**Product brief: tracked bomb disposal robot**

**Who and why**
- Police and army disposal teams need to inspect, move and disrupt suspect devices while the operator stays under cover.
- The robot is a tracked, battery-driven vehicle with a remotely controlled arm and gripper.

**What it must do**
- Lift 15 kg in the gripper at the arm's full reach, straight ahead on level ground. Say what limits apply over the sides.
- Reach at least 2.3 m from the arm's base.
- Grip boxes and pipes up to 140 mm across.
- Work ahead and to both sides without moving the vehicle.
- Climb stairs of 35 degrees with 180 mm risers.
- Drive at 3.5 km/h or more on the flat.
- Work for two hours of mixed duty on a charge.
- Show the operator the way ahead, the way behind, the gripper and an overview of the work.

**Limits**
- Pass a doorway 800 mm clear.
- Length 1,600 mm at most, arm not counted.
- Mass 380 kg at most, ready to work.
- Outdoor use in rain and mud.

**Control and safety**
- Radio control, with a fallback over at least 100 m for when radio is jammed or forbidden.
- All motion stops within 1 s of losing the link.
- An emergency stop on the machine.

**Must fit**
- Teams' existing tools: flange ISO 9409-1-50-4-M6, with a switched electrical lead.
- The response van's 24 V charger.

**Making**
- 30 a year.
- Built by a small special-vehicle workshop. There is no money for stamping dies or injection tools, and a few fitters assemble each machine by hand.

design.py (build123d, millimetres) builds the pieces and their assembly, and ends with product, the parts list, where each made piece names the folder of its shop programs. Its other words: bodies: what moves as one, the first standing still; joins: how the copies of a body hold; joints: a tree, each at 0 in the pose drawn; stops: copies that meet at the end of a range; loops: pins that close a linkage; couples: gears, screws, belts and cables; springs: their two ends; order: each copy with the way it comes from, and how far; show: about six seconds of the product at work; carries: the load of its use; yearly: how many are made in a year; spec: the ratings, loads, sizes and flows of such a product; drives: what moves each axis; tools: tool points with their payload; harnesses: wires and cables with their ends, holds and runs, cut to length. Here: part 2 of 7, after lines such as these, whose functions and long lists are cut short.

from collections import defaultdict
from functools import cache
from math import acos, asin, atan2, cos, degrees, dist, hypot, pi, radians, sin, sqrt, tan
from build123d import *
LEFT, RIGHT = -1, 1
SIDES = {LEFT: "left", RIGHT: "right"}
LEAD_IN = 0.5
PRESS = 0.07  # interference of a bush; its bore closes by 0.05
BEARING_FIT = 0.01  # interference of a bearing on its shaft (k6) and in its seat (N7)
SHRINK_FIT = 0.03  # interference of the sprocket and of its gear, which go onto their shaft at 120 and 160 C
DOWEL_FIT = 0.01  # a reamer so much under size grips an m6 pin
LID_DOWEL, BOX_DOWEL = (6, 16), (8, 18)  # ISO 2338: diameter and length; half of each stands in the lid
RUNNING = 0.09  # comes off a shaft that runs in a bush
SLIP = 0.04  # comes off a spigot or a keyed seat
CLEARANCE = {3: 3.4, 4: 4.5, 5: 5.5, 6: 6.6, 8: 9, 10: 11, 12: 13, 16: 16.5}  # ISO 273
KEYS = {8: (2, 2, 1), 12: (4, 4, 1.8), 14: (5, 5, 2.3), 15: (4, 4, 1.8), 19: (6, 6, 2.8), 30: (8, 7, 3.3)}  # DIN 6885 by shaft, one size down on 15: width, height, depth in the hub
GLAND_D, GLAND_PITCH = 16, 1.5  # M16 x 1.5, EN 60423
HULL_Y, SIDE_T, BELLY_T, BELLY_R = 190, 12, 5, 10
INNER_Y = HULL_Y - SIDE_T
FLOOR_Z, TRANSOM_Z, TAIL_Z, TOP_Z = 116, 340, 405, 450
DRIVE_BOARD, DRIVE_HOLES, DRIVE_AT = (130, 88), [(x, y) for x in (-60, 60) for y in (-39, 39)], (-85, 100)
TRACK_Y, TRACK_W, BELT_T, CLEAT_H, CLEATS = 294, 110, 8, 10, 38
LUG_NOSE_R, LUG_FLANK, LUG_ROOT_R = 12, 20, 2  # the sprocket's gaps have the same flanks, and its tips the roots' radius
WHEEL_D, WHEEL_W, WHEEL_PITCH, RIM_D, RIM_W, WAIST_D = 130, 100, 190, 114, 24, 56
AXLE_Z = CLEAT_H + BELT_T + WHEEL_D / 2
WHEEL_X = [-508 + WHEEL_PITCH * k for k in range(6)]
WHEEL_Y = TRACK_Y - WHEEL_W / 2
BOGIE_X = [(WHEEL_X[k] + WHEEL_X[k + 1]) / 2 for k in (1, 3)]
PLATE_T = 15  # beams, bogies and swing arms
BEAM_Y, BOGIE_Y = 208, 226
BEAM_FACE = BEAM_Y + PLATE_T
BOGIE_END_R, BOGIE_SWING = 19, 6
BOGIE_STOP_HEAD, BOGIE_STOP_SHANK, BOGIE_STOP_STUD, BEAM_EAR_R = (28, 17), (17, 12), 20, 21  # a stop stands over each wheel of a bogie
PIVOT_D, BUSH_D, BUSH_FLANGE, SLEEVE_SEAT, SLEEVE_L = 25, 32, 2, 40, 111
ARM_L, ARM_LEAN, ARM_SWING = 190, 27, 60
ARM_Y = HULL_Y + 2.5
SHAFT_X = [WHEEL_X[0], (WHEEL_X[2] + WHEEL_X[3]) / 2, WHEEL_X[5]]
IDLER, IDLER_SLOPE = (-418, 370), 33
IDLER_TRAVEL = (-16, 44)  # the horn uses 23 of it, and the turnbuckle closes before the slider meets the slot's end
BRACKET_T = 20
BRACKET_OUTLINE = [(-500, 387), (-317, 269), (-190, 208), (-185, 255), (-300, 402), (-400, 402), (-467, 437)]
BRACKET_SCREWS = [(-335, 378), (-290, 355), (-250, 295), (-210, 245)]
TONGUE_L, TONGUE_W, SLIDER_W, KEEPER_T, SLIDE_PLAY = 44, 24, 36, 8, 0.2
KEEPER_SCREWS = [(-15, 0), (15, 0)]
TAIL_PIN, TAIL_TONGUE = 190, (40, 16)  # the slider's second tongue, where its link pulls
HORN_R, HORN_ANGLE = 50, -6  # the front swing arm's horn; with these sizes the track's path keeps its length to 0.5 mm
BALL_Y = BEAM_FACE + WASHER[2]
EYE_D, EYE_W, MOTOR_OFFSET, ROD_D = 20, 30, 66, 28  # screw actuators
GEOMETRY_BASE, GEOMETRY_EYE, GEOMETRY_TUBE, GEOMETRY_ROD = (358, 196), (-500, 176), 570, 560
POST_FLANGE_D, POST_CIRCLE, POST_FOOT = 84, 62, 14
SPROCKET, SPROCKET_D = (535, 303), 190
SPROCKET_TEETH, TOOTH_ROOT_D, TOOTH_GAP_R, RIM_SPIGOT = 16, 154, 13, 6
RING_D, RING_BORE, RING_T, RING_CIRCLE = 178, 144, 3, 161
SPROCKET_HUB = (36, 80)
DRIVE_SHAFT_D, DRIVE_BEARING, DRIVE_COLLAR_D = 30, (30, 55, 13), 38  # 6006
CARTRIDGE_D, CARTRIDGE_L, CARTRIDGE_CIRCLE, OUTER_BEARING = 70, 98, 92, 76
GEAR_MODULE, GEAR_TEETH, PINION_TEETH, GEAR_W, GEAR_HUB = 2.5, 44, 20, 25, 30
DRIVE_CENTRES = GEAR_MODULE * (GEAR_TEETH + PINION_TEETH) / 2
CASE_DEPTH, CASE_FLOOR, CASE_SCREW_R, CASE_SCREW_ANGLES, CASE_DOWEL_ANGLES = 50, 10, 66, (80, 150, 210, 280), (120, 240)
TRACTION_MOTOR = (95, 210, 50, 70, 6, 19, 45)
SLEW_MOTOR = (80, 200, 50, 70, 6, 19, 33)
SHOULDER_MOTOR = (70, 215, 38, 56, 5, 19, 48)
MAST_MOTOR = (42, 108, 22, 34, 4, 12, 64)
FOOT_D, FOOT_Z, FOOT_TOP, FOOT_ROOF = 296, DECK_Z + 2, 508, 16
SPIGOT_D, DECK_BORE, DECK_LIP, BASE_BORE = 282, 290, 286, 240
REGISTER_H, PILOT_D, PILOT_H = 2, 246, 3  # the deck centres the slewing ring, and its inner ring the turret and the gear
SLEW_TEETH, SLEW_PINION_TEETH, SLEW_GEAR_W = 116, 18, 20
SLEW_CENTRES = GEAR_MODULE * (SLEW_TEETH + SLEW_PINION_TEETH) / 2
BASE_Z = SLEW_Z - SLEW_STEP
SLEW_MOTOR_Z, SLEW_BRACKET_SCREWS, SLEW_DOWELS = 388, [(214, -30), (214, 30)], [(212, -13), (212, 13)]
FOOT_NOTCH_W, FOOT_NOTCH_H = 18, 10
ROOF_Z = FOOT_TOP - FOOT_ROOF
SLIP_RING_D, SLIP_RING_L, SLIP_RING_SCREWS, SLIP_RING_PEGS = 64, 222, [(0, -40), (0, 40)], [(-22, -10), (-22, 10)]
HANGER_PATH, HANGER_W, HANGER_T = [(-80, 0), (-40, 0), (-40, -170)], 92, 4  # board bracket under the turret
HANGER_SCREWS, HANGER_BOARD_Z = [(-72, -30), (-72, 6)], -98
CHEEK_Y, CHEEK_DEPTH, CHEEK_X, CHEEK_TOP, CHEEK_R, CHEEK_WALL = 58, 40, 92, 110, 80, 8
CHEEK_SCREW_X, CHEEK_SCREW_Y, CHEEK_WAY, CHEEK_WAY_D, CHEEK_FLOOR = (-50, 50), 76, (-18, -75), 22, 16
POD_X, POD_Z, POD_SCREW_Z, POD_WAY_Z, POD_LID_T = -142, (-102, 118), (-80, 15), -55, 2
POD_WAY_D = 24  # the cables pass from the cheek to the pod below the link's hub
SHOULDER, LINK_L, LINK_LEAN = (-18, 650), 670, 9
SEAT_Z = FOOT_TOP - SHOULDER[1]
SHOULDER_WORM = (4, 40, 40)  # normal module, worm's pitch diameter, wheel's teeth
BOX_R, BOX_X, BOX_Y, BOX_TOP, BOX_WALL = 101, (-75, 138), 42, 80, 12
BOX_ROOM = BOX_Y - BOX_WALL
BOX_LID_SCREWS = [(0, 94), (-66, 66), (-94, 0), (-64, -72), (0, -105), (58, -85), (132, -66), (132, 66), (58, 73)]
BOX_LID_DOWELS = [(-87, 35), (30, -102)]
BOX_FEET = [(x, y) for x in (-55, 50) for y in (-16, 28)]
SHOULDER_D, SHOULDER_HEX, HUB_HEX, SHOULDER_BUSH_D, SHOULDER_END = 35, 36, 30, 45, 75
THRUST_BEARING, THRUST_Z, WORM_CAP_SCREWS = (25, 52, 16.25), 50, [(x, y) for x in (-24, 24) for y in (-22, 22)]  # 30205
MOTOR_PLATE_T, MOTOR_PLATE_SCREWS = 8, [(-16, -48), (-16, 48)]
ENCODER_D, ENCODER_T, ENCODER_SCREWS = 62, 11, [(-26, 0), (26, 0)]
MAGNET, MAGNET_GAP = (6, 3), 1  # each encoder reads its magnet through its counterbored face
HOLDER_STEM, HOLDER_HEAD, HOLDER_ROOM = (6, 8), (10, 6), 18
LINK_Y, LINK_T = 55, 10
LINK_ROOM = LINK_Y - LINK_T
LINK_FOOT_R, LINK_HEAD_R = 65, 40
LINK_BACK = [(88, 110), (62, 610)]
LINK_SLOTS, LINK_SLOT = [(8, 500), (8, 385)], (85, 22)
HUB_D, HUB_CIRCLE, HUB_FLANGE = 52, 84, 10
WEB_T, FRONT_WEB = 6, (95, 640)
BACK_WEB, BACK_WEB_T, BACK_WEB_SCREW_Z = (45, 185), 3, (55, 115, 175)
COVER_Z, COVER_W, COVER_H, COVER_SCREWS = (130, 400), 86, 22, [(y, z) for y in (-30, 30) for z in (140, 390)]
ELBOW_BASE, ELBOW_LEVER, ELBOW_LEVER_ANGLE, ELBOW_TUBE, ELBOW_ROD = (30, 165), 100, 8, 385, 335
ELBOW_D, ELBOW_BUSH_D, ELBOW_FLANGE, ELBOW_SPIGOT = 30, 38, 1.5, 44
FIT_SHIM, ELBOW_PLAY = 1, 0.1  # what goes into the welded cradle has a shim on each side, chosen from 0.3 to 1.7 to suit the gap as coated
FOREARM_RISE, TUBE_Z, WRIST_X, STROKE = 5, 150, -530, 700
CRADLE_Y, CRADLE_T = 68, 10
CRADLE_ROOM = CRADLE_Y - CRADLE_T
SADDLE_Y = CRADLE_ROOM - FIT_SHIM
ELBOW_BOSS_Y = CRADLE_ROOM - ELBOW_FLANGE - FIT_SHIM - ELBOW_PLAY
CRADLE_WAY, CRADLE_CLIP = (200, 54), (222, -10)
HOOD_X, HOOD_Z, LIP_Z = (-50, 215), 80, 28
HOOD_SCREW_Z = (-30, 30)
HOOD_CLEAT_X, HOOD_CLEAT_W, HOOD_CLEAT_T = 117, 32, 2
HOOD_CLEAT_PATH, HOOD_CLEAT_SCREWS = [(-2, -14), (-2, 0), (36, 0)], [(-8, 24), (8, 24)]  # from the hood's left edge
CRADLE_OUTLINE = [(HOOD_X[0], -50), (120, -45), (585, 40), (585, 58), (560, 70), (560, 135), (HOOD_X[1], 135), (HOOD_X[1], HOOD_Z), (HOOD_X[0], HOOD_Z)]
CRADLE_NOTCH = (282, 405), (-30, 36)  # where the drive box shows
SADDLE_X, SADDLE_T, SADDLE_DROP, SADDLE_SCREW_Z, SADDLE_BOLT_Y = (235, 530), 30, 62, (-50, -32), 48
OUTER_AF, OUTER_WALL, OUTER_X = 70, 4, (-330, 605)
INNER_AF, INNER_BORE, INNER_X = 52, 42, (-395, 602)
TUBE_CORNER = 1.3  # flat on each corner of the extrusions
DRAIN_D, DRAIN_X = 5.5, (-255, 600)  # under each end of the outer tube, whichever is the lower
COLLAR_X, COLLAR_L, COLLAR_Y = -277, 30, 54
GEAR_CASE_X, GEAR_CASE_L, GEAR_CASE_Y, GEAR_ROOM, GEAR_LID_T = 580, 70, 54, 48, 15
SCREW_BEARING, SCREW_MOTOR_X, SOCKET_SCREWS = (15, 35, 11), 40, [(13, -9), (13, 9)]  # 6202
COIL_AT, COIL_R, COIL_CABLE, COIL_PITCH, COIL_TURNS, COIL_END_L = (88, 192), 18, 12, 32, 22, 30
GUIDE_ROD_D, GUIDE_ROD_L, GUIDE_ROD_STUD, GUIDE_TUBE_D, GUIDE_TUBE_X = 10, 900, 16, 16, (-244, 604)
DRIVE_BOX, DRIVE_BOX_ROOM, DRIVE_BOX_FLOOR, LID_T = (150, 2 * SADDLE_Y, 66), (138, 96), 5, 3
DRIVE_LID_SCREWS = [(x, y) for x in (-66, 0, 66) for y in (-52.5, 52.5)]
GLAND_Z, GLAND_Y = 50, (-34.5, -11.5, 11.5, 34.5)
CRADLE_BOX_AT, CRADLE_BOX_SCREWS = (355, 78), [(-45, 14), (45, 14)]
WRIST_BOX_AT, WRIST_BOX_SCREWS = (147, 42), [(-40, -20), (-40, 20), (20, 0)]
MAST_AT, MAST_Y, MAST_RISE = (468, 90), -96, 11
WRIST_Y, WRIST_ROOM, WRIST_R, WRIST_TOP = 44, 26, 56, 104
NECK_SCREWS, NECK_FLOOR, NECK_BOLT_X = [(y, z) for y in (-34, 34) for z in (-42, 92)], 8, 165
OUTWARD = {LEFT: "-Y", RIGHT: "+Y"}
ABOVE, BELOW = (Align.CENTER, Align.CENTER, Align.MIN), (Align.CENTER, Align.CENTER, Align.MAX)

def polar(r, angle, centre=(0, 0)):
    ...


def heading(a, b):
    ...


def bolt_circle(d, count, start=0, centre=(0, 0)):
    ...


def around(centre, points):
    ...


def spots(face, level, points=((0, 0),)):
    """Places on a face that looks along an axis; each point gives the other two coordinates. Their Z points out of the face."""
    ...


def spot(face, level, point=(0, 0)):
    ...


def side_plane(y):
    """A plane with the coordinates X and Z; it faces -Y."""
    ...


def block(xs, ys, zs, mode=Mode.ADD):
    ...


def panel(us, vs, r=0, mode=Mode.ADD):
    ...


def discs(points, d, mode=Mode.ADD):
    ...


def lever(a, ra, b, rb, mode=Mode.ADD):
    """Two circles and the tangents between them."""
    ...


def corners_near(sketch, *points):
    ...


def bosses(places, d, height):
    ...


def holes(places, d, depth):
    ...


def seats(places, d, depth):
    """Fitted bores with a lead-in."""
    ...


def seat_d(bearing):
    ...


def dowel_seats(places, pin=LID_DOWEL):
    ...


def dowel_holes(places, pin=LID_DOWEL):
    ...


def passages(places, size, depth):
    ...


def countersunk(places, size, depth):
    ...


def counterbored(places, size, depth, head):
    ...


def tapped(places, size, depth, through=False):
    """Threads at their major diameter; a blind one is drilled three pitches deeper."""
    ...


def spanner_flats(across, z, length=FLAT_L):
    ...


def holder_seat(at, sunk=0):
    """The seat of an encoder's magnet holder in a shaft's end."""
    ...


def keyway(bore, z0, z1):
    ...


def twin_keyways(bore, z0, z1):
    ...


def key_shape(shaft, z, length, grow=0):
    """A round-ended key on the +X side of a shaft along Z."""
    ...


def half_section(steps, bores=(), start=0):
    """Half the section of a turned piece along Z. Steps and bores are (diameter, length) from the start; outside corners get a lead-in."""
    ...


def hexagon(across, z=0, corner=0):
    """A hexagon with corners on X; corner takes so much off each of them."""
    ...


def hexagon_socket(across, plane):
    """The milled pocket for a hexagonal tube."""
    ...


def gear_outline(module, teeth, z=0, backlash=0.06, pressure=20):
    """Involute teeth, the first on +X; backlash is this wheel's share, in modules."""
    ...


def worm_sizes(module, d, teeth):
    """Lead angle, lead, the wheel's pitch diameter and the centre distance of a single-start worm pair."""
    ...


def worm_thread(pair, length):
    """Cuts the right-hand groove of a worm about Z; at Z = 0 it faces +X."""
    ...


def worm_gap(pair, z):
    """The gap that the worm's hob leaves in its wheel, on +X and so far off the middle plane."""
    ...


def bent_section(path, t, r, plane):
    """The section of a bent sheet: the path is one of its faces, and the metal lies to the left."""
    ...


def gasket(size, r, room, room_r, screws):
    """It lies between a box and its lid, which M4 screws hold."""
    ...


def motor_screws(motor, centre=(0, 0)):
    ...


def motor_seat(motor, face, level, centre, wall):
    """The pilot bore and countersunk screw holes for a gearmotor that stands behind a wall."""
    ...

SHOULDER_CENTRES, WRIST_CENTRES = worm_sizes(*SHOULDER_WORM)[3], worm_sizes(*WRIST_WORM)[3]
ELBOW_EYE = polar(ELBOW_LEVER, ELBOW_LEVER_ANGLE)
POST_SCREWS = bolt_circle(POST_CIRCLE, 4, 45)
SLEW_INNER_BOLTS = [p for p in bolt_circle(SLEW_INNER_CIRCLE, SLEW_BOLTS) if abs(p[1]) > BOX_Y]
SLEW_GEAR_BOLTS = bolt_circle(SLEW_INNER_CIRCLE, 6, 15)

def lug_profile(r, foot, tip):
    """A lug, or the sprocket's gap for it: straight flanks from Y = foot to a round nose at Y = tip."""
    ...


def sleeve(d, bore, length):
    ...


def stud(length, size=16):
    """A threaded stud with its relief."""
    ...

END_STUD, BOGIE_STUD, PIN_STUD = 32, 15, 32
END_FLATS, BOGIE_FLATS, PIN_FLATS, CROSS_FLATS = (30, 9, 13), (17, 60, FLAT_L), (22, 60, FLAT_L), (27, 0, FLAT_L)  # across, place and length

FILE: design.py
def end_cap(d, t, screw):
    with BuildPart() as cap:
        revolve(half_section([(d, t)]), Axis.Z)
        countersunk(spots("+Z", t), screw, t)
    return cap.part


HUB_CAP, PIVOT_CAP = (28, 6, 6), (40, 8, 8)  # diameter, thickness, screw


def make_hub_cap():
    return end_cap(*HUB_CAP)


def make_pivot_cap():
    return end_cap(*PIVOT_CAP)


BOGIE_LIFTED = polar(WHEEL_PITCH / 2, BOGIE_SWING)
BOGIE_STOPS = {(x, hand): (x + hand * BOGIE_LIFTED[0], AXLE_Z + BOGIE_LIFTED[1] + BOGIE_END_R + BOGIE_STOP_HEAD[0] / 2) for x in BOGIE_X for hand in SIDES}


def wheel_beam(side):
    face = -PLATE_T / 2
    with BuildPart() as beam:
        with BuildSketch(Plane.XZ):
            lever((WHEEL_X[0], AXLE_Z), 34, (WHEEL_X[5], AXLE_Z), 34)
            lever((WHEEL_X[0] + 12, AXLE_Z), 32, GEOMETRY_EYE, POST_FLANGE_D / 2 + 5)
            for stop in BOGIE_STOPS.values():
                lever((stop[0], AXLE_Z), 32, stop, BEAM_EAR_R)
        extrude(amount=PLATE_T / 2, both=True)
        passages(spots("-Y", face, [(x, AXLE_Z) for x in SHAFT_X + BOGIE_X]), 16, PLATE_T)
        seats(spots(OUTWARD[side], -side * face, BOGIE_STOPS.values()), BOGIE_STOP_SHANK[0], PLATE_T)
        countersunk(spots(OUTWARD[-side], side * face, around(GEOMETRY_EYE, POST_SCREWS)), 10, PLATE_T)
    return beam.part


def make_left_wheel_beam():
    return wheel_beam(LEFT)


def make_right_wheel_beam():
    return wheel_beam(RIGHT)


def make_cross_shaft():
    journal = (PIVOT_D - RUNNING, BEAM_Y - HULL_Y)
    with BuildPart() as shaft:
        revolve(half_section([journal, (30, 2 * HULL_Y), journal], start=-BEAM_Y), Axis.Z)
        tapped(spots("+Z", BEAM_Y) + spots("-Z", -BEAM_Y), 16, 25)
        spanner_flats(*CROSS_FLATS)
    return shaft.part


def make_bogie():
    ends = [(-WHEEL_PITCH / 2, 0), (WHEEL_PITCH / 2, 0)]
    with BuildPart() as bogie:
        with BuildSketch():
            for end in ends:
                lever((0, 0), 32, end, BOGIE_END_R)
        extrude(amount=PLATE_T)
        holes(spots("+Z", PLATE_T), SLEEVE_SEAT, PLATE_T)
        tapped(spots("+Z", PLATE_T, ends), 12, PLATE_T, through=True)
    return bogie.part


def make_bogie_stop():
    """A fitted stud: its nut clamps its head to the beam, and the head takes the wheel's load with no lever."""
    d, length = BOGIE_STOP_SHANK
    with BuildPart() as stop:
        revolve(half_section([*stud(BOGIE_STOP_STUD), (d - SLIP, length), BOGIE_STOP_HEAD], start=-BOGIE_STOP_STUD - length), Axis.Z)
        holes(spots("+Z", BOGIE_STOP_HEAD[1], bolt_circle(16, 2)), 4.5, 5)  # for a pin spanner
    return stop.part


def make_bogie_sleeve():
    seat = PLATE_T - BUSH_FLANGE
    with BuildPart() as tube:
        revolve(half_section([(SLEEVE_SEAT - 0.3, seat), (44, SLEEVE_L - seat)], [(BUSH_D, SLEEVE_L)]), Axis.Z)
    return tube.part


BOGIE_COLLAR = BOGIE_Y - BEAM_FACE - SLIDE_PLAY
BOGIE_JOURNAL = SLEEVE_L + 2 * BUSH_FLANGE + 2 * SLIDE_PLAY


def make_bogie_pin():
    with BuildPart() as pin:
        revolve(half_section([*stud(PIN_STUD), (39, BOGIE_COLLAR), (PIVOT_D - RUNNING, BOGIE_JOURNAL)], start=-PIN_STUD), Axis.Z)
        tapped(spots("+Z", BOGIE_COLLAR + BOGIE_JOURNAL), 8, 16)
        spanner_flats(*PIN_FLATS)
    return pin.part


def flanged_bush(bore, d, length, flange_d, flange):
    with BuildPart() as bush:
        revolve(half_section([(d + PRESS, length), (flange_d, flange)], [(bore, length + flange)], start=-length), Axis.Z)
    return bush.part


def make_pivot_bush():
    return flanged_bush(PIVOT_D, BUSH_D, PLATE_T, 39, BUSH_FLANGE)


ARM_EYES, ARM_HORN = [(0, 0), (ARM_L, 0)], polar(HORN_R, 90 + ARM_LEAN + HORN_ANGLE)


def swing_arm(horn):
    with BuildPart() as arm:
        with BuildSketch():
            discs(ARM_EYES, 56)
            panel((0, ARM_L), (-19, 19))
            if horn:
                lever((0, 0), 28, ARM_HORN, 17)
        extrude(amount=PLATE_T)
        seats(spots("+Z", PLATE_T, ARM_EYES) + spots("-Z", 0, ARM_EYES), BUSH_D, PLATE_T)
        if horn:
            tapped(spots("+Z", PLATE_T, [ARM_HORN]), 10, PLATE_T, through=True)
    return arm.part


def make_swing_arm():
    return swing_arm(False)


def make_front_swing_arm():
    """As the undercarriage swings back, its horn draws the idler out and keeps the track tight."""
    return swing_arm(True)


def make_horn_spacer():
    return sleeve(30, CLEARANCE[10], BALL_Y - ARM_Y - PLATE_T)


def make_arm_pin():
    with BuildPart() as pin:
        revolve(half_section([*stud(PIN_STUD), (PIVOT_D - RUNNING, BEAM_Y - HULL_Y), (42, 8)], start=-PIN_STUD), Axis.Z)
        holes(spots("+Z", BEAM_Y - HULL_Y + 8, bolt_circle(26, 2)), 5.5, 5)  # for a pin spanner
    return pin.part


TONGUES = [(0, TONGUE_L, TONGUE_W), (TAIL_PIN, *TAIL_TONGUE)]


def make_idler_bracket():
    with BuildPart() as bracket:
        with BuildSketch(Plane.XZ) as outline:
            Polygon(*BRACKET_OUTLINE, align=None)
            fillet(outline.vertices(), 14)
            with Locations(Location(IDLER, -IDLER_SLOPE)):
                for x, length, width in TONGUES:
                    panel((x - length / 2 - IDLER_TRAVEL[1], x + length / 2 - IDLER_TRAVEL[0]), (-width / 2, width / 2), mode=Mode.SUBTRACT)
        extrude(amount=BRACKET_T / 2, both=True)
        passages(spots("-Y", -BRACKET_T / 2, BRACKET_SCREWS), 8, BRACKET_T)
    return bracket.part


SLIDER_H = BEAM_FACE - HULL_Y + SLIDE_PLAY


def make_idler_slider():
    """Its two tongues run in the bracket's slots."""
    tongue = BRACKET_T + 2 * SLIDE_PLAY
    with BuildPart() as slider:
        with BuildSketch(Plane.XY.offset(tongue)):
            panel((-TONGUE_L / 2 - 4, TAIL_PIN + TAIL_TONGUE[0] / 2 + 4), (-SLIDER_W / 2, SLIDER_W / 2), 8)
        extrude(amount=SLIDER_H - tongue)
        for x, length, width in TONGUES:
            with Locations((x, 0, tongue)):
                Box(length, width - 2 * SLIDE_PLAY, BRACKET_T - 1 if x else tongue, align=BELOW)
        tapped(spots("+Z", SLIDER_H), 16, SLIDER_H, through=True)
        tapped(spots("+Z", SLIDER_H, [(TAIL_PIN, 0)]), 10, 20)
        tapped(spots("-Z", 0, KEEPER_SCREWS), 6, 15)
    return slider.part


def make_idler_keeper():
    with BuildPart() as keeper:
        with BuildSketch():
            RectangleRounded(TONGUE_L, SLIDER_W, 8)
        extrude(amount=-KEEPER_T)
        passages(spots("+Z", 0, KEEPER_SCREWS), 6, KEEPER_T)
    return keeper.part


def actuator_post(root):
    """Its flange spreads the actuator's moment over four screws."""
    reach = TRACK_Y - EYE_W / 2 - SLIDE_PLAY - root
    with BuildPart() as post:
        revolve(half_section([(POST_FLANGE_D, POST_FOOT), (32, reach - POST_FOOT), (EYE_D - RUNNING, EYE_W + 2 * SLIDE_PLAY)]), Axis.Z)
        tapped(spots("+Z", reach + EYE_W + 2 * SLIDE_PLAY), 6, 14)
        tapped(spots("-Z", 0, POST_SCREWS), 10, POST_FOOT, through=True)
    return post.part


def make_front_post():
    return actuator_post(BEAM_FACE)


def make_rear_post():
    return actuator_post(HULL_Y)


# ---- Traction drive

RING_SCREWS = bolt_circle(RING_CIRCLE, 4)


def make_sprocket():
    """Its teeth drive the lugs inside the track; the rims' screws go into every fourth."""
    inner, outer = SPROCKET_HUB
    low = RIM_W - RIM_SPIGOT
    with BuildPart() as sprocket:
        with BuildSketch(Plane.XY.offset(RIM_W)) as star:
            Circle(SPROCKET_D / 2)
            with PolarLocations(0, SPROCKET_TEETH, 180 / SPROCKET_TEETH):
                add(lug_profile(TOOTH_GAP_R, -SPROCKET_D / 2, -TOOTH_ROOT_D / 2), mode=Mode.SUBTRACT)
            fillet(star.vertices(Select.LAST).filter_by(lambda v: hypot(v.X, v.Y) > SPROCKET_D / 2 - 1), LUG_ROOT_R)
            Circle(RING_BORE / 2 - 4, mode=Mode.SUBTRACT)
        extrude(amount=WHEEL_W - 2 * RIM_W)
        revolve(half_section([(RING_BORE - 0.1, WHEEL_W - 2 * low)], [(80, inner - low), (DRIVE_SHAFT_D, outer - inner), (80, WHEEL_W - low - outer)], start=low), Axis.Z)
        twin_keyways(DRIVE_SHAFT_D, inner, outer)
        tapped(spots("+Z", WHEEL_W - RIM_W, RING_SCREWS) + spots("-Z", RIM_W, RING_SCREWS), 6, 18)
    return sprocket.part


def make_sprocket_rim():
    with BuildPart() as rim:
        revolve(half_section([(SPROCKET_D, RIM_W)], [(RING_BORE, RIM_W)]), Axis.Z)
        passages(spots("+Z", RIM_W, RING_SCREWS), 6, RIM_W)
    return rim.part


def make_sprocket_ring():
    with BuildPart() as ring:
        add(sleeve(RING_D, RING_BORE, RING_T))
        passages(spots("+Z", RING_T, RING_SCREWS), 6, RING_T)
    return ring.part


SPROCKET_SEAT = WHEEL_Y + SPROCKET_HUB[0] - INNER_Y
SHAFT_ENDS = (LEAD_IN - GEAR_HUB, WHEEL_Y + SPROCKET_HUB[1] - INNER_Y - LEAD_IN)
DRIVE_KEY_L, SPROCKET_KEY_L, KEY_TURNS = 25, 36, (0, 180)  # each hub has two keys, opposite each other
DRIVE_KEYS = {"Drive key": (SHAFT_ENDS[0] + DRIVE_KEY_L / 2, DRIVE_KEY_L), "Sprocket key": (SHAFT_ENDS[1] - SPROCKET_KEY_L / 2, SPROCKET_KEY_L)}
DRIVE_KEYSEATS = [(z, length + KEYS[DRIVE_SHAFT_D][0]) for z, length in DRIVE_KEYS.values()]
DRIVE_GEAR_BORE, PULLER_CIRCLE = DRIVE_SHAFT_D + BEARING_FIT - SHRINK_FIT, 70  # the gear shares the bearings' seat, and is ground to suit it


def make_sprocket_shaft():
    collar = OUTER_BEARING + DRIVE_BEARING[2]
    start, end = SHAFT_ENDS
    with BuildPart() as shaft:
        revolve(half_section([(DRIVE_SHAFT_D + BEARING_FIT, collar - start), (DRIVE_COLLAR_D, SPROCKET_SEAT - collar), (DRIVE_SHAFT_D + SHRINK_FIT, end - SPROCKET_SEAT)], start=start), Axis.Z)
        tapped(spots("-Z", start) + spots("+Z", end), 8, 16)
        for z, length in DRIVE_KEYSEATS:
            for turn in KEY_TURNS:
                add(key_shape(DRIVE_SHAFT_D, z, length, 0.2), rotation=(0, 0, turn), mode=Mode.SUBTRACT)
    return shaft.part


def make_shaft_spacer():
    return sleeve(35, 31, OUTER_BEARING - DRIVE_BEARING[2])


def make_bearing_housing():
    seat, width = seat_d(DRIVE_BEARING), DRIVE_BEARING[2]
    with BuildPart() as housing:
        revolve(half_section([(CARTRIDGE_D - SLIP, SIDE_T), (112, 10), (72, CARTRIDGE_L - SIDE_T - 10)], [(seat, width), (48, OUTER_BEARING - width), (seat, CARTRIDGE_L - OUTER_BEARING)]), Axis.Z)
        passages(spots("+Z", SIDE_T + 10, bolt_circle(CARTRIDGE_CIRCLE, 6)), 8, 10)
    return housing.part


def spur_gear(module, teeth, width, bore, hub=None, keyed=True):
    """hub: its diameter, and where it starts and ends."""
    low, high = hub[1:] if hub else (0, width)
    with BuildPart() as gear:
        extrude(gear_outline(module, teeth), width, dir=(0, 0, 1))
        if hub:
            bosses(spots("+Z", low), hub[0], high - low)
        seats(spots("+Z", high) + spots("-Z", low), bore, high - low)
        if keyed:
            keyway(bore, low, high)
    return gear.part


def make_drive_gear():
    blank = spur_gear(GEAR_MODULE, GEAR_TEETH, GEAR_W, DRIVE_GEAR_BORE, (50, 0, GEAR_HUB - 1), keyed=False)
    with BuildPart() as gear:
        add(blank)
        twin_keyways(DRIVE_SHAFT_D, 0, GEAR_HUB)
        tapped(spots("-Z", 0, bolt_circle(PULLER_CIRCLE, 2, 90)), 8, GEAR_W, through=True)  # for a puller
    return gear.part


def make_drive_pinion():
    return spur_gear(GEAR_MODULE, PINION_TEETH, GEAR_W + 2, TRACTION_MOTOR[5])


CASE_SCREWS = [polar(CASE_SCREW_R, a) for a in CASE_SCREW_ANGLES]
CASE_DOWELS = [polar(CASE_SCREW_R, a) for a in CASE_DOWEL_ANGLES]


def make_drive_case():
    motor = (DRIVE_CENTRES, 0)
    with BuildPart() as case:
        with BuildSketch():
            lever((0, 0), 72, motor, 50)
        extrude(amount=-CASE_DEPTH)
        with BuildSketch():
            lever((0, 0), 60, motor, 44)
        extrude(amount=CASE_FLOOR - CASE_DEPTH, mode=Mode.SUBTRACT)
        motor_seat(TRACTION_MOTOR, "+Z", CASE_FLOOR - CASE_DEPTH, motor, CASE_FLOOR)
        tapped(spots("+Z", 0, CASE_SCREWS), 6, 16)
        dowel_seats(spots("+Z", 0, CASE_DOWELS))
    return case.part


# ---- Turret and shoulder

SHOULDER_MOTOR_AT = (SHOULDER[0] + SHOULDER_CENTRES, 0)
BOX_BOLTS = around((SHOULDER[0], 0), BOX_FEET)
CHEEK_BOLTS = [(SHOULDER[0] + x, side * CHEEK_SCREW_Y) for side in SIDES for x in CHEEK_SCREW_X]
FOOT_NOTCHES = [(bolt, polar(FOOT_D / 2, heading((0, 0), bolt))) for bolt in SLEW_INNER_BOLTS]


def make_turret_base():
    with BuildPart() as base:
        steps = [(PILOT_D - SLIP, PILOT_H), (SPIGOT_D, FOOT_Z - BASE_Z), (FOOT_D, FOOT_TOP - FOOT_Z)]
        revolve(half_section(steps, [(BASE_BORE, ROOF_Z - BASE_Z + PILOT_H), (0, FOOT_ROOF)], start=BASE_Z - PILOT_H), Axis.Z)
        with BuildSketch(Plane.XY.offset(FOOT_TOP)):
            for bolt, rim in FOOT_NOTCHES:
                lever(bolt, FOOT_NOTCH_W / 2, rim, FOOT_NOTCH_W / 2)
        extrude(amount=-FOOT_NOTCH_H, mode=Mode.SUBTRACT)
        passages(spots("+Z", FOOT_TOP, SLEW_INNER_BOLTS), 10, FOOT_TOP - BASE_Z)
        holes(spots("+Z", FOOT_TOP, [SHOULDER_MOTOR_AT]), SHOULDER_MOTOR[2], FOOT_ROOF)
        tapped(spots("+Z", FOOT_TOP, around(SHOULDER_MOTOR_AT, MOTOR_PLATE_SCREWS)), 8, FOOT_ROOF, through=True)
        tapped(spots("+Z", FOOT_TOP, SLIP_RING_SCREWS + HANGER_SCREWS), 5, FOOT_ROOF, through=True)
        countersunk(spots("-Z", ROOF_Z, BOX_BOLTS), 10, FOOT_ROOF)
        passages(spots("+Z", FOOT_TOP, CHEEK_BOLTS), 8, FOOT_ROOF)
        seats(spots("+Z", FOOT_TOP, [CHEEK_WAY]), CHEEK_WAY_D, FOOT_ROOF)
    return base.part


def make_motor_plate():
    """On it the shoulder motor comes out downward, with the arm left in place."""
    with BuildPart() as plate:
        with BuildSketch():
            for ear in MOTOR_PLATE_SCREWS:
                lever((0, 0), 36, ear, 13)
        extrude(amount=MOTOR_PLATE_T)
        motor_seat(SHOULDER_MOTOR, "+Z", MOTOR_PLATE_T, (0, 0), MOTOR_PLATE_T)
        passages(spots("+Z", MOTOR_PLATE_T, MOTOR_PLATE_SCREWS), 8, MOTOR_PLATE_T)
    return plate.part


HANGER_SEAT = spot("-X", HANGER_PATH[-1][0], (0, HANGER_BOARD_Z))


def make_board_hanger():
    with BuildPart() as hanger:
        extrude(bent_section(HANGER_PATH, HANGER_T, HANGER_T + 1, Plane.XZ), HANGER_W / 2, both=True)
        passages(spots("+Z", HANGER_T, HANGER_SCREWS), 5, HANGER_T)
        tapped([HANGER_SEAT * Pos(p) for p in DRIVE_HOLES], 3, HANGER_T, through=True)
    return hanger.part


def make_slew_gear():
    with BuildPart() as gear:
        extrude(gear_outline(GEAR_MODULE, SLEW_TEETH), SLEW_GEAR_W, dir=(0, 0, 1))
        revolve(half_section([(PILOT_D - SLIP, PILOT_H + 1)], start=SLEW_GEAR_W - 1), Axis.Z)
        holes(spots("-Z", 0), BASE_BORE, SLEW_GEAR_W + PILOT_H)
        countersunk(spots("-Z", 0, SLEW_GEAR_BOLTS), 8, SLEW_GEAR_W)
    return gear.part


def make_slew_pinion():
    return spur_gear(GEAR_MODULE, SLEW_PINION_TEETH, SLEW_GEAR_W, SLEW_MOTOR[5])


def make_slew_bracket():
    floor = SLEW_MOTOR_Z + CASE_FLOOR
    with BuildPart() as bracket:
        block((128, 228), (-42, 42), (SLEW_MOTOR_Z, floor))
        block((202, 228), (-42, 42), (floor, TOP_Z))
        motor_seat(SLEW_MOTOR, "+Z", floor, (SLEW_CENTRES, 0), CASE_FLOOR)
        tapped(spots("+Z", TOP_Z, SLEW_BRACKET_SCREWS), 8, 22)
        seats(spots("+Z", TOP_Z, SLEW_DOWELS), 6 - DOWEL_FIT, 11)
    return bracket.part


def worm_box_outline():
    with BuildSketch(mode=Mode.PRIVATE) as outline:
        Circle(BOX_R)
        panel(BOX_X, (SEAT_Z, 0))
        panel((0, BOX_X[1]), (0, BOX_TOP))
        fillet(corners_near(outline, (60, BOX_TOP), (BOX_X[0], -68)), 12)
    return outline.sketch

def make_shoulder_housing():
    worm = [(SHOULDER_CENTRES, 0)]
    with BuildPart() as housing:
        extrude(side_plane(BOX_Y) * worm_box_outline(), BOX_Y + BOX_ROOM)
        with BuildSketch(side_plane(BOX_ROOM)):
            Circle(87)
            panel((50, SHOULDER_CENTRES + 28), (2 - THRUST_Z, THRUST_Z - 2), 11)
        extrude(amount=2 * BOX_ROOM, mode=Mode.SUBTRACT)
        seats(spots("-Y", BOX_ROOM), SHOULDER_BUSH_D, BOX_WALL)
        seats(spots("+Z", BOX_TOP, worm), seat_d(THRUST_BEARING), BOX_TOP - 36)
        seats(spots("-Z", SEAT_Z, worm), seat_d(THRUST_BEARING), -SEAT_Z - 36)
        tapped(spots("-Y", -BOX_ROOM, BOX_LID_SCREWS), 5, 15)
        dowel_seats(spots("-Y", -BOX_ROOM, BOX_LID_DOWELS), BOX_DOWEL)
        tapped(spots("+Z", BOX_TOP, around(worm[0], WORM_CAP_SCREWS)), 6, 17)
        tapped(spots("-Z", SEAT_Z, BOX_FEET), 10, 24)
    return housing.part


def make_shoulder_lid():
    with BuildPart() as lid:
        extrude(side_plane(-BOX_ROOM) * worm_box_outline(), BOX_WALL)
        holes(spots("-Y", -BOX_Y), SHOULDER_BUSH_D, BOX_WALL)
        countersunk(spots("-Y", -BOX_Y, BOX_LID_SCREWS), 5, BOX_WALL)
        dowel_holes(spots("+Y", -BOX_ROOM, BOX_LID_DOWELS), BOX_DOWEL)
    return lid.part


SHOULDER_FLANGE = 3
WHEEL_HUB = BOX_ROOM - SHOULDER_FLANGE - SLIDE_PLAY
SHOULDER_HOLDER = CHEEK_Y + CHEEK_DEPTH - CHEEK_WALL - ENCODER_T - MAGNET_GAP - HOLDER_HEAD[1]


def make_shoulder_bush():
    return flanged_bush(SHOULDER_D, SHOULDER_BUSH_D, BOX_WALL + 2, 58, SHOULDER_FLANGE)


def hexagon_shaft(across, middle, journal, shoulder, end_across, end):
    """Turned from hexagon bar: the wheel's seat, two journals, and a smaller hexagon at each end. Lengths are from the middle."""
    with BuildPart(mode=Mode.PRIVATE) as shaft:
        extrude(hexagon(across), middle, both=True)
        Cylinder(journal / 2, 2 * shoulder)
        extrude(hexagon(end_across - SLIP), end, both=True)
    return shaft.part


def make_shoulder_shaft():
    with BuildPart() as shaft:
        add(hexagon_shaft(SHOULDER_HEX, WHEEL_HUB, SHOULDER_D - RUNNING, LINK_ROOM, HUB_HEX, SHOULDER_END))
        holder_seat(spot("+Z", SHOULDER_END), SHOULDER_END - SHOULDER_HOLDER)
    return shaft.part


def make_magnet_holder():
    """It keeps an encoder's magnet away from the steel of its shaft."""
    with BuildPart() as holder:
        revolve(half_section([HOLDER_STEM, HOLDER_HEAD], start=-HOLDER_STEM[1]), Axis.Z)
        holes(spots("+Z", HOLDER_HEAD[1]), MAGNET[0] + 0.1, MAGNET[1])
    return holder.part


def worm_wheel(pair, width, hub_d, hub, across):
    """Its throated teeth wrap the worm, and touch it along lines."""
    module, d, teeth = pair
    _, _, wheel_d, centres = worm_sizes(*pair)
    with BuildPart() as wheel:
        with BuildSketch(Plane.XZ):
            panel((0, wheel_d / 2 + 1.25 * module), (-width / 2, width / 2))
            panel((0, hub_d / 2), hub)
            discs([(centres, 0)], d - 2 * module, Mode.SUBTRACT)
        revolve(axis=Axis.Z)
        gap = Solid.make_loft([worm_gap(pair, (width + 1) * k / 6) for k in range(-3, 4)])
        with PolarLocations(0, teeth, 180 / teeth):
            add(gap, mode=Mode.SUBTRACT)
        extrude(hexagon(across + SLIP, hub[0]), hub[1] - hub[0], mode=Mode.SUBTRACT)
    return wheel.part


SHOULDER_WHEEL_W, SHOULDER_THREAD_L, WRIST_WHEEL_W, WRIST_THREAD_L = 36, 64, 22, 40


def make_shoulder_wheel():
    return worm_wheel(SHOULDER_WORM, SHOULDER_WHEEL_W, 64, (-WHEEL_HUB, WHEEL_HUB), SHOULDER_HEX)


WORM_TAIL, WORM_KEY = -106, (-90, 22)


def make_shoulder_worm():
    module, d, _ = SHOULDER_WORM
    journal, neck = (THRUST_BEARING[0] + BEARING_FIT, THRUST_BEARING[2]), (30, THRUST_Z - SHOULDER_THREAD_L / 2)
    tail = (SHOULDER_MOTOR[5] - SLIP, -WORM_TAIL - THRUST_Z - THRUST_BEARING[2])
    with BuildPart() as worm:
        bosses(spots("+Z", -SHOULDER_THREAD_L / 2), d + 2 * module, SHOULDER_THREAD_L)
        worm_thread(SHOULDER_WORM, SHOULDER_THREAD_L)
        revolve(half_section([tail, journal, neck], start=WORM_TAIL), Axis.Z)
        revolve(half_section([neck, journal], start=SHOULDER_THREAD_L / 2), Axis.Z)
        Cylinder(neck[0] / 2, SHOULDER_THREAD_L + 2)
        add(key_shape(SHOULDER_MOTOR[5], *WORM_KEY, 0.2), mode=Mode.SUBTRACT)
    return worm.part


COUPLING_D, COUPLING_SET_Z, COUPLING_Z = 33, 12, (-146, -THRUST_Z - THRUST_BEARING[2] - 0.25)


def make_worm_coupling():
    length = COUPLING_Z[1] - COUPLING_Z[0]
    with BuildPart() as coupling:
        revolve(half_section([(COUPLING_D, length)], [(SHOULDER_MOTOR[5], length)]), Axis.Z)
        keyway(SHOULDER_MOTOR[5], 0, length)
        tapped(spots("-X", -COUPLING_D / 2, [(0, COUPLING_SET_Z)]), 6, COUPLING_D / 2, through=True)
    return coupling.part


def make_thrust_sleeve():
    """It is faced to suit, and so sets the play of the worm's bearings."""
    length = -SEAT_Z - THRUST_Z - THRUST_BEARING[2]
    with BuildPart() as tube:
        revolve(half_section([(THRUST_BEARING[1] - 0.1, length)], [(43, length)]), Axis.Z)
    return tube.part


def make_thrust_cap():
    spigot = BOX_TOP - THRUST_Z - THRUST_BEARING[2]
    with BuildPart() as cap:
        with BuildSketch():
            RectangleRounded(62, 58, 6)
        extrude(amount=CASE_FLOOR)
        revolve(half_section([(THRUST_BEARING[1] - 0.1, spigot + 1)], start=-spigot), Axis.Z)
        holes(spots("-Z", -spigot), 43, 4)
        passages(spots("+Z", CASE_FLOOR, WORM_CAP_SCREWS), 6, CASE_FLOOR)
    return cap.part


POD_SCREWS = [(CHEEK_WAY[1], z) for z in POD_SCREW_Z]


def turret_cheek(wired):
    """A hollow cover over the link's hub, open toward the link; the wired one carries the encoder and the cable pod."""
    outer = -CHEEK_Y - CHEEK_DEPTH
    with BuildPart() as cheek:
        for inset, floor, depth, mode in ((0, 0, CHEEK_DEPTH - 3, Mode.ADD), (CHEEK_WALL, CHEEK_FLOOR, CHEEK_DEPTH - CHEEK_WALL, Mode.SUBTRACT)):
            with BuildSketch(side_plane(-CHEEK_Y)) as outline:
                panel((inset - CHEEK_X, CHEEK_X - inset), (SEAT_Z + floor, CHEEK_TOP - inset))
                fillet(outline.vertices().group_by(Axis.Y)[-1], CHEEK_R - inset)
                if inset:
                    fillet(outline.vertices().group_by(Axis.Y)[0], 11)
            extrude(amount=depth, mode=mode)
        bosses(spots("-Y", outer + 3), 2 * CHEEK_X - 16, 3)
        tapped(spots("-Z", SEAT_Z, [(x, -CHEEK_SCREW_Y) for x in CHEEK_SCREW_X]), 8, CHEEK_FLOOR, through=True)
        if wired:
            tapped(spots("-Y", outer, ENCODER_SCREWS), 4, CHEEK_WALL, through=True)
            passages(spots("-X", -CHEEK_X, POD_SCREWS), 5, CHEEK_WALL)
            holes(spots("-X", -CHEEK_X, [(CHEEK_WAY[1], POD_WAY_Z)]), POD_WAY_D, CHEEK_WALL)
            holes(spots("-Z", SEAT_Z, [(CHEEK_WAY[0] - SHOULDER[0], CHEEK_WAY[1])]), CHEEK_WAY_D, CHEEK_FLOOR)
    return cheek.part


def make_left_cheek():
    return turret_cheek(True)


def make_right_cheek():
    return turret_cheek(False)


POD_GLANDS = around(((POD_X - CHEEK_X) / 2, -CHEEK_Y - CHEEK_DEPTH / 2), [(8.5, 8), (-8.5, -7)])
POD_FACE = POD_LID_T - CHEEK_Y - CHEEK_DEPTH
POD_LID_SCREWS = [(x, z) for x, lowest in ((POD_X + 4, -55), (-CHEEK_X - 4, -90)) for z in (lowest, 40, POD_Z[1] - 8)]


def pod_outline(wall):
    with BuildSketch(mode=Mode.PRIVATE) as outline:
        panel((POD_X + wall, -CHEEK_X - wall), (POD_Z[0] + wall, POD_Z[1] - wall))
        corners = outline.vertices().sort_by_distance((POD_X, POD_Z[0], 0))
        fillet(corners[1:], 6.5 if wall else 3)
        fillet(corners_near(outline, (POD_X, POD_Z[0])), 26 - wall)
    return outline.sketch


def make_cable_pod():
    """Leads the arm's cable from the cheek up to its loop round the shoulder."""
    with BuildPart() as pod:
        extrude(side_plane(-CHEEK_Y) * pod_outline(0), CHEEK_DEPTH - POD_LID_T)
        extrude(side_plane(-CHEEK_Y - 3) * pod_outline(CHEEK_WALL), CHEEK_DEPTH, mode=Mode.SUBTRACT)
        tapped(spots("+X", -CHEEK_X, POD_SCREWS), 5, CHEEK_WALL, through=True)
        holes(spots("-Z", POD_Z[0], [(-CHEEK_X - 18, CHEEK_WAY[1])]), 4.5, CHEEK_WALL)  # drain
        holes(spots("+X", -CHEEK_X, [(CHEEK_WAY[1], POD_WAY_Z)]), POD_WAY_D, CHEEK_WALL)
        tapped(spots("+Z", POD_Z[1], POD_GLANDS), GLAND_D, CHEEK_WALL + 5, through=True)
        tapped(spots("-Y", POD_FACE, POD_LID_SCREWS), 3, 8)
    return pod.part


def make_pod_lid():
    with BuildPart() as lid:
        extrude(side_plane(POD_FACE) * pod_outline(0), POD_LID_T)
        passages(spots("+Y", POD_FACE, POD_LID_SCREWS), 3, POD_LID_T)
    return lid.part


# ---- Lower link

FRONT_WEB_AT = Rot(0, degrees(asin((LINK_FOOT_R - LINK_HEAD_R) / LINK_L)), 0) * Pos(-LINK_FOOT_R, 0, 0)
BACK_WEB_AT = Pos(LINK_BACK[0][0], 0, LINK_BACK[0][1]) * Rot(0, 90 - heading(*LINK_BACK), 0)
HUB_SCREWS = bolt_circle(HUB_CIRCLE, 6, -90)[1:]
BACK_WEB_SCREWS = [(side * (LINK_Y - LINK_T / 2), z) for side in SIDES for z in BACK_WEB_SCREW_Z]
LINK_CLIPS = [(-6, 330), (44, 430), (-26, 385)]


def make_link_side():
    face = -LINK_T / 2
    with BuildPart() as plate:
        with BuildSketch(Plane.XZ):
            lever((0, 0), LINK_FOOT_R, (0, LINK_L), LINK_HEAD_R)
            Polygon((0, 0), polar(LINK_FOOT_R, -13), *LINK_BACK, polar(LINK_HEAD_R, 21, (0, LINK_L)), (0, LINK_L), align=None)
            with Locations(*LINK_SLOTS):
                SlotOverall(*LINK_SLOT, rotation=90, mode=Mode.SUBTRACT)
            panel((-SHOULDER_HEX / 2, SHOULDER_HEX / 2), (-LINK_FOOT_R, 0), mode=Mode.SUBTRACT)  # drops over the shoulder shaft
        extrude(amount=LINK_T / 2, both=True)
        holes(spots("-Y", face), HUB_D, LINK_T)
        holes(spots("-Y", face, [(0, LINK_L)]), ELBOW_SPIGOT, LINK_T)
        holes(spots("-Y", face, [ELBOW_BASE]), EYE_D + 0.2, LINK_T)
        tapped(spots("-Y", face, HUB_SCREWS), 8, LINK_T, through=True)
        tapped(spots("-Y", face, LINK_CLIPS), 5, LINK_T, through=True)
        tapped([BACK_WEB_AT * spot("+X", 0, (0, z)) for z in BACK_WEB_SCREW_Z], 5, 15)
    return plate.part


def make_front_web():
    with BuildPart() as web:
        with BuildSketch(Plane.YZ):
            panel((-LINK_ROOM, LINK_ROOM), FRONT_WEB)
            panel((-35, 35), (COVER_Z[0] + 40, COVER_Z[1] - 20), 8, Mode.SUBTRACT)
        extrude(amount=WEB_T)
        tapped(spots("-X", 0, COVER_SCREWS), 5, WEB_T, through=True)
    return web.part


def make_back_web():
    with BuildPart() as web:
        block((0, BACK_WEB_T), (-LINK_Y, LINK_Y), BACK_WEB)
        passages(spots("+X", BACK_WEB_T, BACK_WEB_SCREWS), 5, BACK_WEB_T)
    return web.part


def make_link_cover():
    """The bulge over the elbow actuator's motor."""
    with BuildPart() as cover:
        with BuildSketch(Plane.YZ):
            panel((-COVER_W / 2, COVER_W / 2), COVER_Z, 10)
        extrude(amount=-COVER_H)
        with BuildSketch(Plane.YZ):
            panel((4 - COVER_W / 2, COVER_W / 2 - 4), (COVER_Z[0] + 18, COVER_Z[1] - 18), 9)
        extrude(amount=3 - COVER_H, mode=Mode.SUBTRACT)
        counterbored(spots("-X", -COVER_H, COVER_SCREWS), 5, COVER_H, 8)
    return cover.part


def make_elbow_boss():
    """Its turned ends stand through the link's sides, so that neither plate nor weld sets the elbow's width."""
    spigot = (ELBOW_SPIGOT - 0.3, ELBOW_BOSS_Y - LINK_ROOM)
    with BuildPart() as boss:
        revolve(half_section([spigot, (54, 2 * LINK_ROOM), spigot], [(ELBOW_D, 2 * ELBOW_BOSS_Y)], start=-ELBOW_BOSS_Y), Axis.Z)
        tapped(spots("+Y", 27), 8, 27, through=True)
    return boss.part


def make_elbow_pin():
    end = CRADLE_Y - MAGNET_GAP
    with BuildPart() as pin:
        revolve(half_section([(ELBOW_D - RUNNING, 2 * end)], start=-end), Axis.Z)
        block((-ELBOW_D / 2, ELBOW_D / 2), (ELBOW_D / 2 - 2, ELBOW_D), (-6, 6), Mode.SUBTRACT)  # flat for the set screw
        holder_seat(spot("-Z", -end), HOLDER_HEAD[1])
    return pin.part


def make_elbow_bush():
    return flanged_bush(ELBOW_D, ELBOW_BUSH_D, CRADLE_T, 48, ELBOW_FLANGE)


def make_link_hub():
    length = SHOULDER_END - LINK_ROOM
    with BuildPart() as hub:
        revolve(half_section([(HUB_D - 0.2, LINK_T), (108, HUB_FLANGE), (HUB_D, length - LINK_T - HUB_FLANGE)]), Axis.Z)
        extrude(hexagon(HUB_HEX), length, mode=Mode.SUBTRACT)
        countersunk(spots("+Z", LINK_T + HUB_FLANGE, HUB_SCREWS), 8, HUB_FLANGE)
    return hub.part


def clevis_pin(grip):
    """A headed pin; a cap screwed to its tip keeps it in."""
    with BuildPart() as pin:
        revolve(half_section([(EYE_D - RUNNING, grip), (28, 2.5)], start=-grip), Axis.Z)
        tapped(spots("-Z", -grip), 6, 14)
    return pin.part


LUG_Y = EYE_W / 2 + 1 + CRADLE_T


def make_base_pin():
    return clevis_pin(2 * LINK_Y)


def make_eye_spacer():
    return sleeve(28, EYE_D + 1, LINK_ROOM - EYE_W / 2 - 0.5)


def make_lever_pin():
    return clevis_pin(2 * LUG_Y)


# ---- Cradle

SADDLE_SCREWS = [(x, TUBE_Z + z) for x in SADDLE_X for z in SADDLE_SCREW_Z]
BOX_SIDE_SCREWS = [(CRADLE_BOX_AT[0] + x, CRADLE_BOX_AT[1] - z) for x, z in CRADLE_BOX_SCREWS]


def cradle_side(side):
    out, face = OUTWARD[side], side * CRADLE_T / 2
    with BuildPart() as plate:
        with BuildSketch(Plane.XZ) as outline:
            Polygon(*CRADLE_OUTLINE, align=None)
            fillet(corners_near(outline, *CRADLE_OUTLINE[:-2]), 6)
            panel(*CRADLE_NOTCH, 6, Mode.SUBTRACT)
        extrude(amount=CRADLE_T / 2, both=True)
        holes(spots(out, face), ELBOW_BUSH_D, CRADLE_T)
        holes(spots(out, face, [ELBOW_EYE]), HUB_CAP[0] + 2, CRADLE_T)
        passages(spots(out, face, SADDLE_SCREWS), 8, CRADLE_T)
        passages(spots(out, face, BOX_SIDE_SCREWS), 5, CRADLE_T)
        tapped(spots("-X", HOOD_X[0], [(0, z) for z in HOOD_SCREW_Z]), 6, 14)
        if side == LEFT:
            holes(spots(out, face, [MAST_AT]), MAST_MOTOR[2], CRADLE_T)
            passages(spots(out, face, motor_screws(MAST_MOTOR, MAST_AT)), MAST_MOTOR[4], CRADLE_T)
        else:
            tapped(spots(out, face, ENCODER_SCREWS), 4, CRADLE_T, through=True)
            holes(spots(out, face, [MAST_AT]), MAST_MOTOR[0] + 2, CRADLE_T)
            holes(spots(out, face, [CRADLE_WAY]), 24, CRADLE_T)
            tapped(spots(out, face, [CRADLE_CLIP]), 5, CRADLE_T, through=True)
    return plate.part


def make_left_cradle_side():
    return cradle_side(LEFT)


def make_right_cradle_side():
    return cradle_side(RIGHT)


def make_hood():
    with BuildPart() as hood:
        block(HOOD_X, (-CRADLE_ROOM, CRADLE_ROOM), (HOOD_Z - CRADLE_T, HOOD_Z))
        tapped(spots("+Z", HOOD_Z, around((HOOD_CLEAT_X, -CRADLE_Y), HOOD_CLEAT_SCREWS)), 4, CRADLE_T, through=True)
    return hood.part


def make_hood_cleat():
    with BuildPart() as cleat:
        extrude(bent_section(HOOD_CLEAT_PATH, HOOD_CLEAT_T, HOOD_CLEAT_T, Plane.YZ), HOOD_CLEAT_W / 2, both=True)
        passages(spots("+Z", HOOD_CLEAT_T, HOOD_CLEAT_SCREWS), 4, HOOD_CLEAT_T)
    return cleat.part


def make_hood_lip():
    with BuildPart() as lip:
        block((HOOD_X[0], HOOD_X[0] + WEB_T), (-CRADLE_ROOM, CRADLE_ROOM), (LIP_Z, HOOD_Z - CRADLE_T))
    return lip.part


def make_lever_lug():
    top = HOOD_Z - CRADLE_T
    with BuildPart() as lug:
        with BuildSketch(Plane.XZ):
            discs([ELBOW_EYE], 44)
            Polygon(polar(22, 195, ELBOW_EYE), polar(22, -15, ELBOW_EYE), (ELBOW_EYE[0] + 40, top), (ELBOW_EYE[0] - 40, top), align=None)
        extrude(amount=CRADLE_T / 2, both=True)
        holes(spots("-Y", -CRADLE_T / 2, [ELBOW_EYE]), EYE_D + 0.2, CRADLE_T)
    return lug.part


SADDLE_BOLTS = [(0, -SADDLE_BOLT_Y), (0, SADDLE_BOLT_Y)]
SADDLE_SIDE_SCREWS = [(0, z) for z in SADDLE_SCREW_Z]
CAP_EAR, CAP_TOP = 16, 45


def make_saddle():
    with BuildPart() as saddle:
        with BuildSketch(Plane.YZ):
            panel((-SADDLE_Y, SADDLE_Y), (-SADDLE_DROP, -1))
            add(hexagon_socket(OUTER_AF - 0.2, Plane.XY), mode=Mode.SUBTRACT)
        extrude(amount=SADDLE_T / 2, both=True)
        tapped(spots("+Z", -1, SADDLE_BOLTS), 8, 18)
        for side in SIDES:
            tapped(spots(OUTWARD[side], side * SADDLE_Y, SADDLE_SIDE_SCREWS), 8, 18)
    return saddle.part


def make_saddle_cap():
    with BuildPart() as cap:
        with BuildSketch(Plane.YZ) as outline:
            Polygon((-SADDLE_Y, 1), (SADDLE_Y, 1), (SADDLE_Y, CAP_EAR + 10), (26, CAP_TOP), (-26, CAP_TOP), (-SADDLE_Y, CAP_EAR + 10), align=None)
            add(hexagon_socket(OUTER_AF - 0.2, Plane.XY), mode=Mode.SUBTRACT)
        extrude(amount=SADDLE_T / 2, both=True)
        counterbored(spots("+Z", CAP_TOP, SADDLE_BOLTS), 8, CAP_TOP, CAP_TOP - CAP_EAR)
    return cap.part


def cradle_shim(screws, size):
    """It lies under two screws of the cradle's side."""
    with BuildPart() as shim:
        with BuildSketch(Plane.XZ):
            panel(*[(low - 12, high + 12) for low, high in zip(*screws)], 3)
            discs(screws, CLEARANCE[size], Mode.SUBTRACT)
        extrude(amount=FIT_SHIM / 2, both=True)
    return shim.part


def make_saddle_shim():
    return cradle_shim(SADDLE_SIDE_SCREWS, 8)


def make_box_shim():
    return cradle_shim(CRADLE_BOX_SCREWS, 5)


def drive_box(front, rear):
    """A box for one drive board, with gland holes in its end walls."""
    length, width, height = DRIVE_BOX
    wall = (length - DRIVE_BOX_ROOM[0]) / 2
    with BuildPart(mode=Mode.PRIVATE) as box:
        with BuildSketch():
            RectangleRounded(length, width, 4)
        extrude(amount=height)
        with BuildSketch(Plane.XY.offset(DRIVE_BOX_FLOOR)):
            RectangleRounded(*DRIVE_BOX_ROOM, 8.5)
        extrude(amount=height, mode=Mode.SUBTRACT)
        tapped(spots("+Z", height, DRIVE_LID_SCREWS), 4, 10)
        tapped(spots("-Z", 0, DRIVE_HOLES), 3, DRIVE_BOX_FLOOR, through=True)
        tapped(box_glands(front, rear), GLAND_D, wall + 2, through=True)
    return box.part


def box_glands(front, rear):
    return spots("-X", -DRIVE_BOX[0] / 2, [(y, GLAND_Z) for y in front]) + spots("+X", DRIVE_BOX[0] / 2, [(y, GLAND_Z) for y in rear])


CRADLE_GLANDS = (GLAND_Y[::3], GLAND_Y)
WRIST_GLANDS = (GLAND_Y[::3], GLAND_Y[:1])
TOOL_GLAND = spot("+Y", DRIVE_BOX[1] / 2, (10, 34))
ROD_SEAT = (0, COIL_AT[0] - WRIST_Y)
FEED_GLAND = spot("+X", DRIVE_BOX[0] / 2, (COIL_R, ROD_SEAT[1]))
LID_SOCKET = (50, 0)


def make_cradle_box():
    with BuildPart() as box:
        add(drive_box(*CRADLE_GLANDS))
        for side in SIDES:
            tapped(spots(OUTWARD[side], side * SADDLE_Y, CRADLE_BOX_SCREWS), 5, CRADLE_T, through=True)
    return box.part


def make_wrist_box():
    with BuildPart() as box:
        add(drive_box(*WRIST_GLANDS))
        countersunk(spots("+Z", DRIVE_BOX_FLOOR, WRIST_BOX_SCREWS), 5, DRIVE_BOX_FLOOR)
        tapped([TOOL_GLAND], GLAND_D, CRADLE_T, through=True)
        tapped(spots("+X", DRIVE_BOX[0] / 2, [ROD_SEAT]), GUIDE_ROD_D, 6, through=True)
        tapped([FEED_GLAND], GLAND_D, 6, through=True)
    return box.part


def make_box_gasket():
    return gasket(DRIVE_BOX[:2], 4, DRIVE_BOX_ROOM, 8.5, DRIVE_LID_SCREWS)


def box_lid(entry):
    with BuildPart() as lid:
        with BuildSketch():
            RectangleRounded(*DRIVE_BOX[:2], 4)
        extrude(amount=LID_T + 1)
        passages(spots("+Z", LID_T + 1, DRIVE_LID_SCREWS), 4, LID_T + 1)
        if entry:
            tapped(spots("+Z", LID_T + 1, [entry]), GLAND_D, LID_T + 1, through=True)
    return lid.part


def make_cradle_box_lid():
    return box_lid(LID_SOCKET)


def make_wrist_box_lid():
    return box_lid(None)


# ---- Telescope; its pieces lie along X, about the tube's axis


def make_outer_tube():
    length = OUTER_X[1] - OUTER_X[0]
    with BuildPart() as tube:
        with BuildSketch(Plane.YZ.offset(OUTER_X[0])):
            add(hexagon(OUTER_AF, corner=TUBE_CORNER))
            add(hexagon(OUTER_AF - 2 * OUTER_WALL), mode=Mode.SUBTRACT)
        extrude(amount=length)
        passages(spots("-Z", -OUTER_AF / 2, around((GEAR_CASE_X, 0), SOCKET_SCREWS)), 6, OUTER_WALL)
        passages(spots("-Y", -OUTER_AF, [(COLLAR_X, 0)]), 10, OUTER_AF)
        holes(spots("-Z", -OUTER_AF / 2, [(x, 0) for x in DRAIN_X]), DRAIN_D, OUTER_WALL)
    return tube.part


def make_inner_tube():
    with BuildPart() as tube:
        with BuildSketch(Plane.YZ.offset(INNER_X[0])):
            add(hexagon(INNER_AF, corner=TUBE_CORNER))
            Circle(INNER_BORE / 2, mode=Mode.SUBTRACT)
        extrude(amount=INNER_X[1] - INNER_X[0])
        passages(LEAD_NUT_SCREWS, 6, INNER_AF / 2)
        holes(spots("-Y", -INNER_AF, [(WRIST_X + NECK_BOLT_X, 0)]), 8.2, 2 * INNER_AF)
    return tube.part
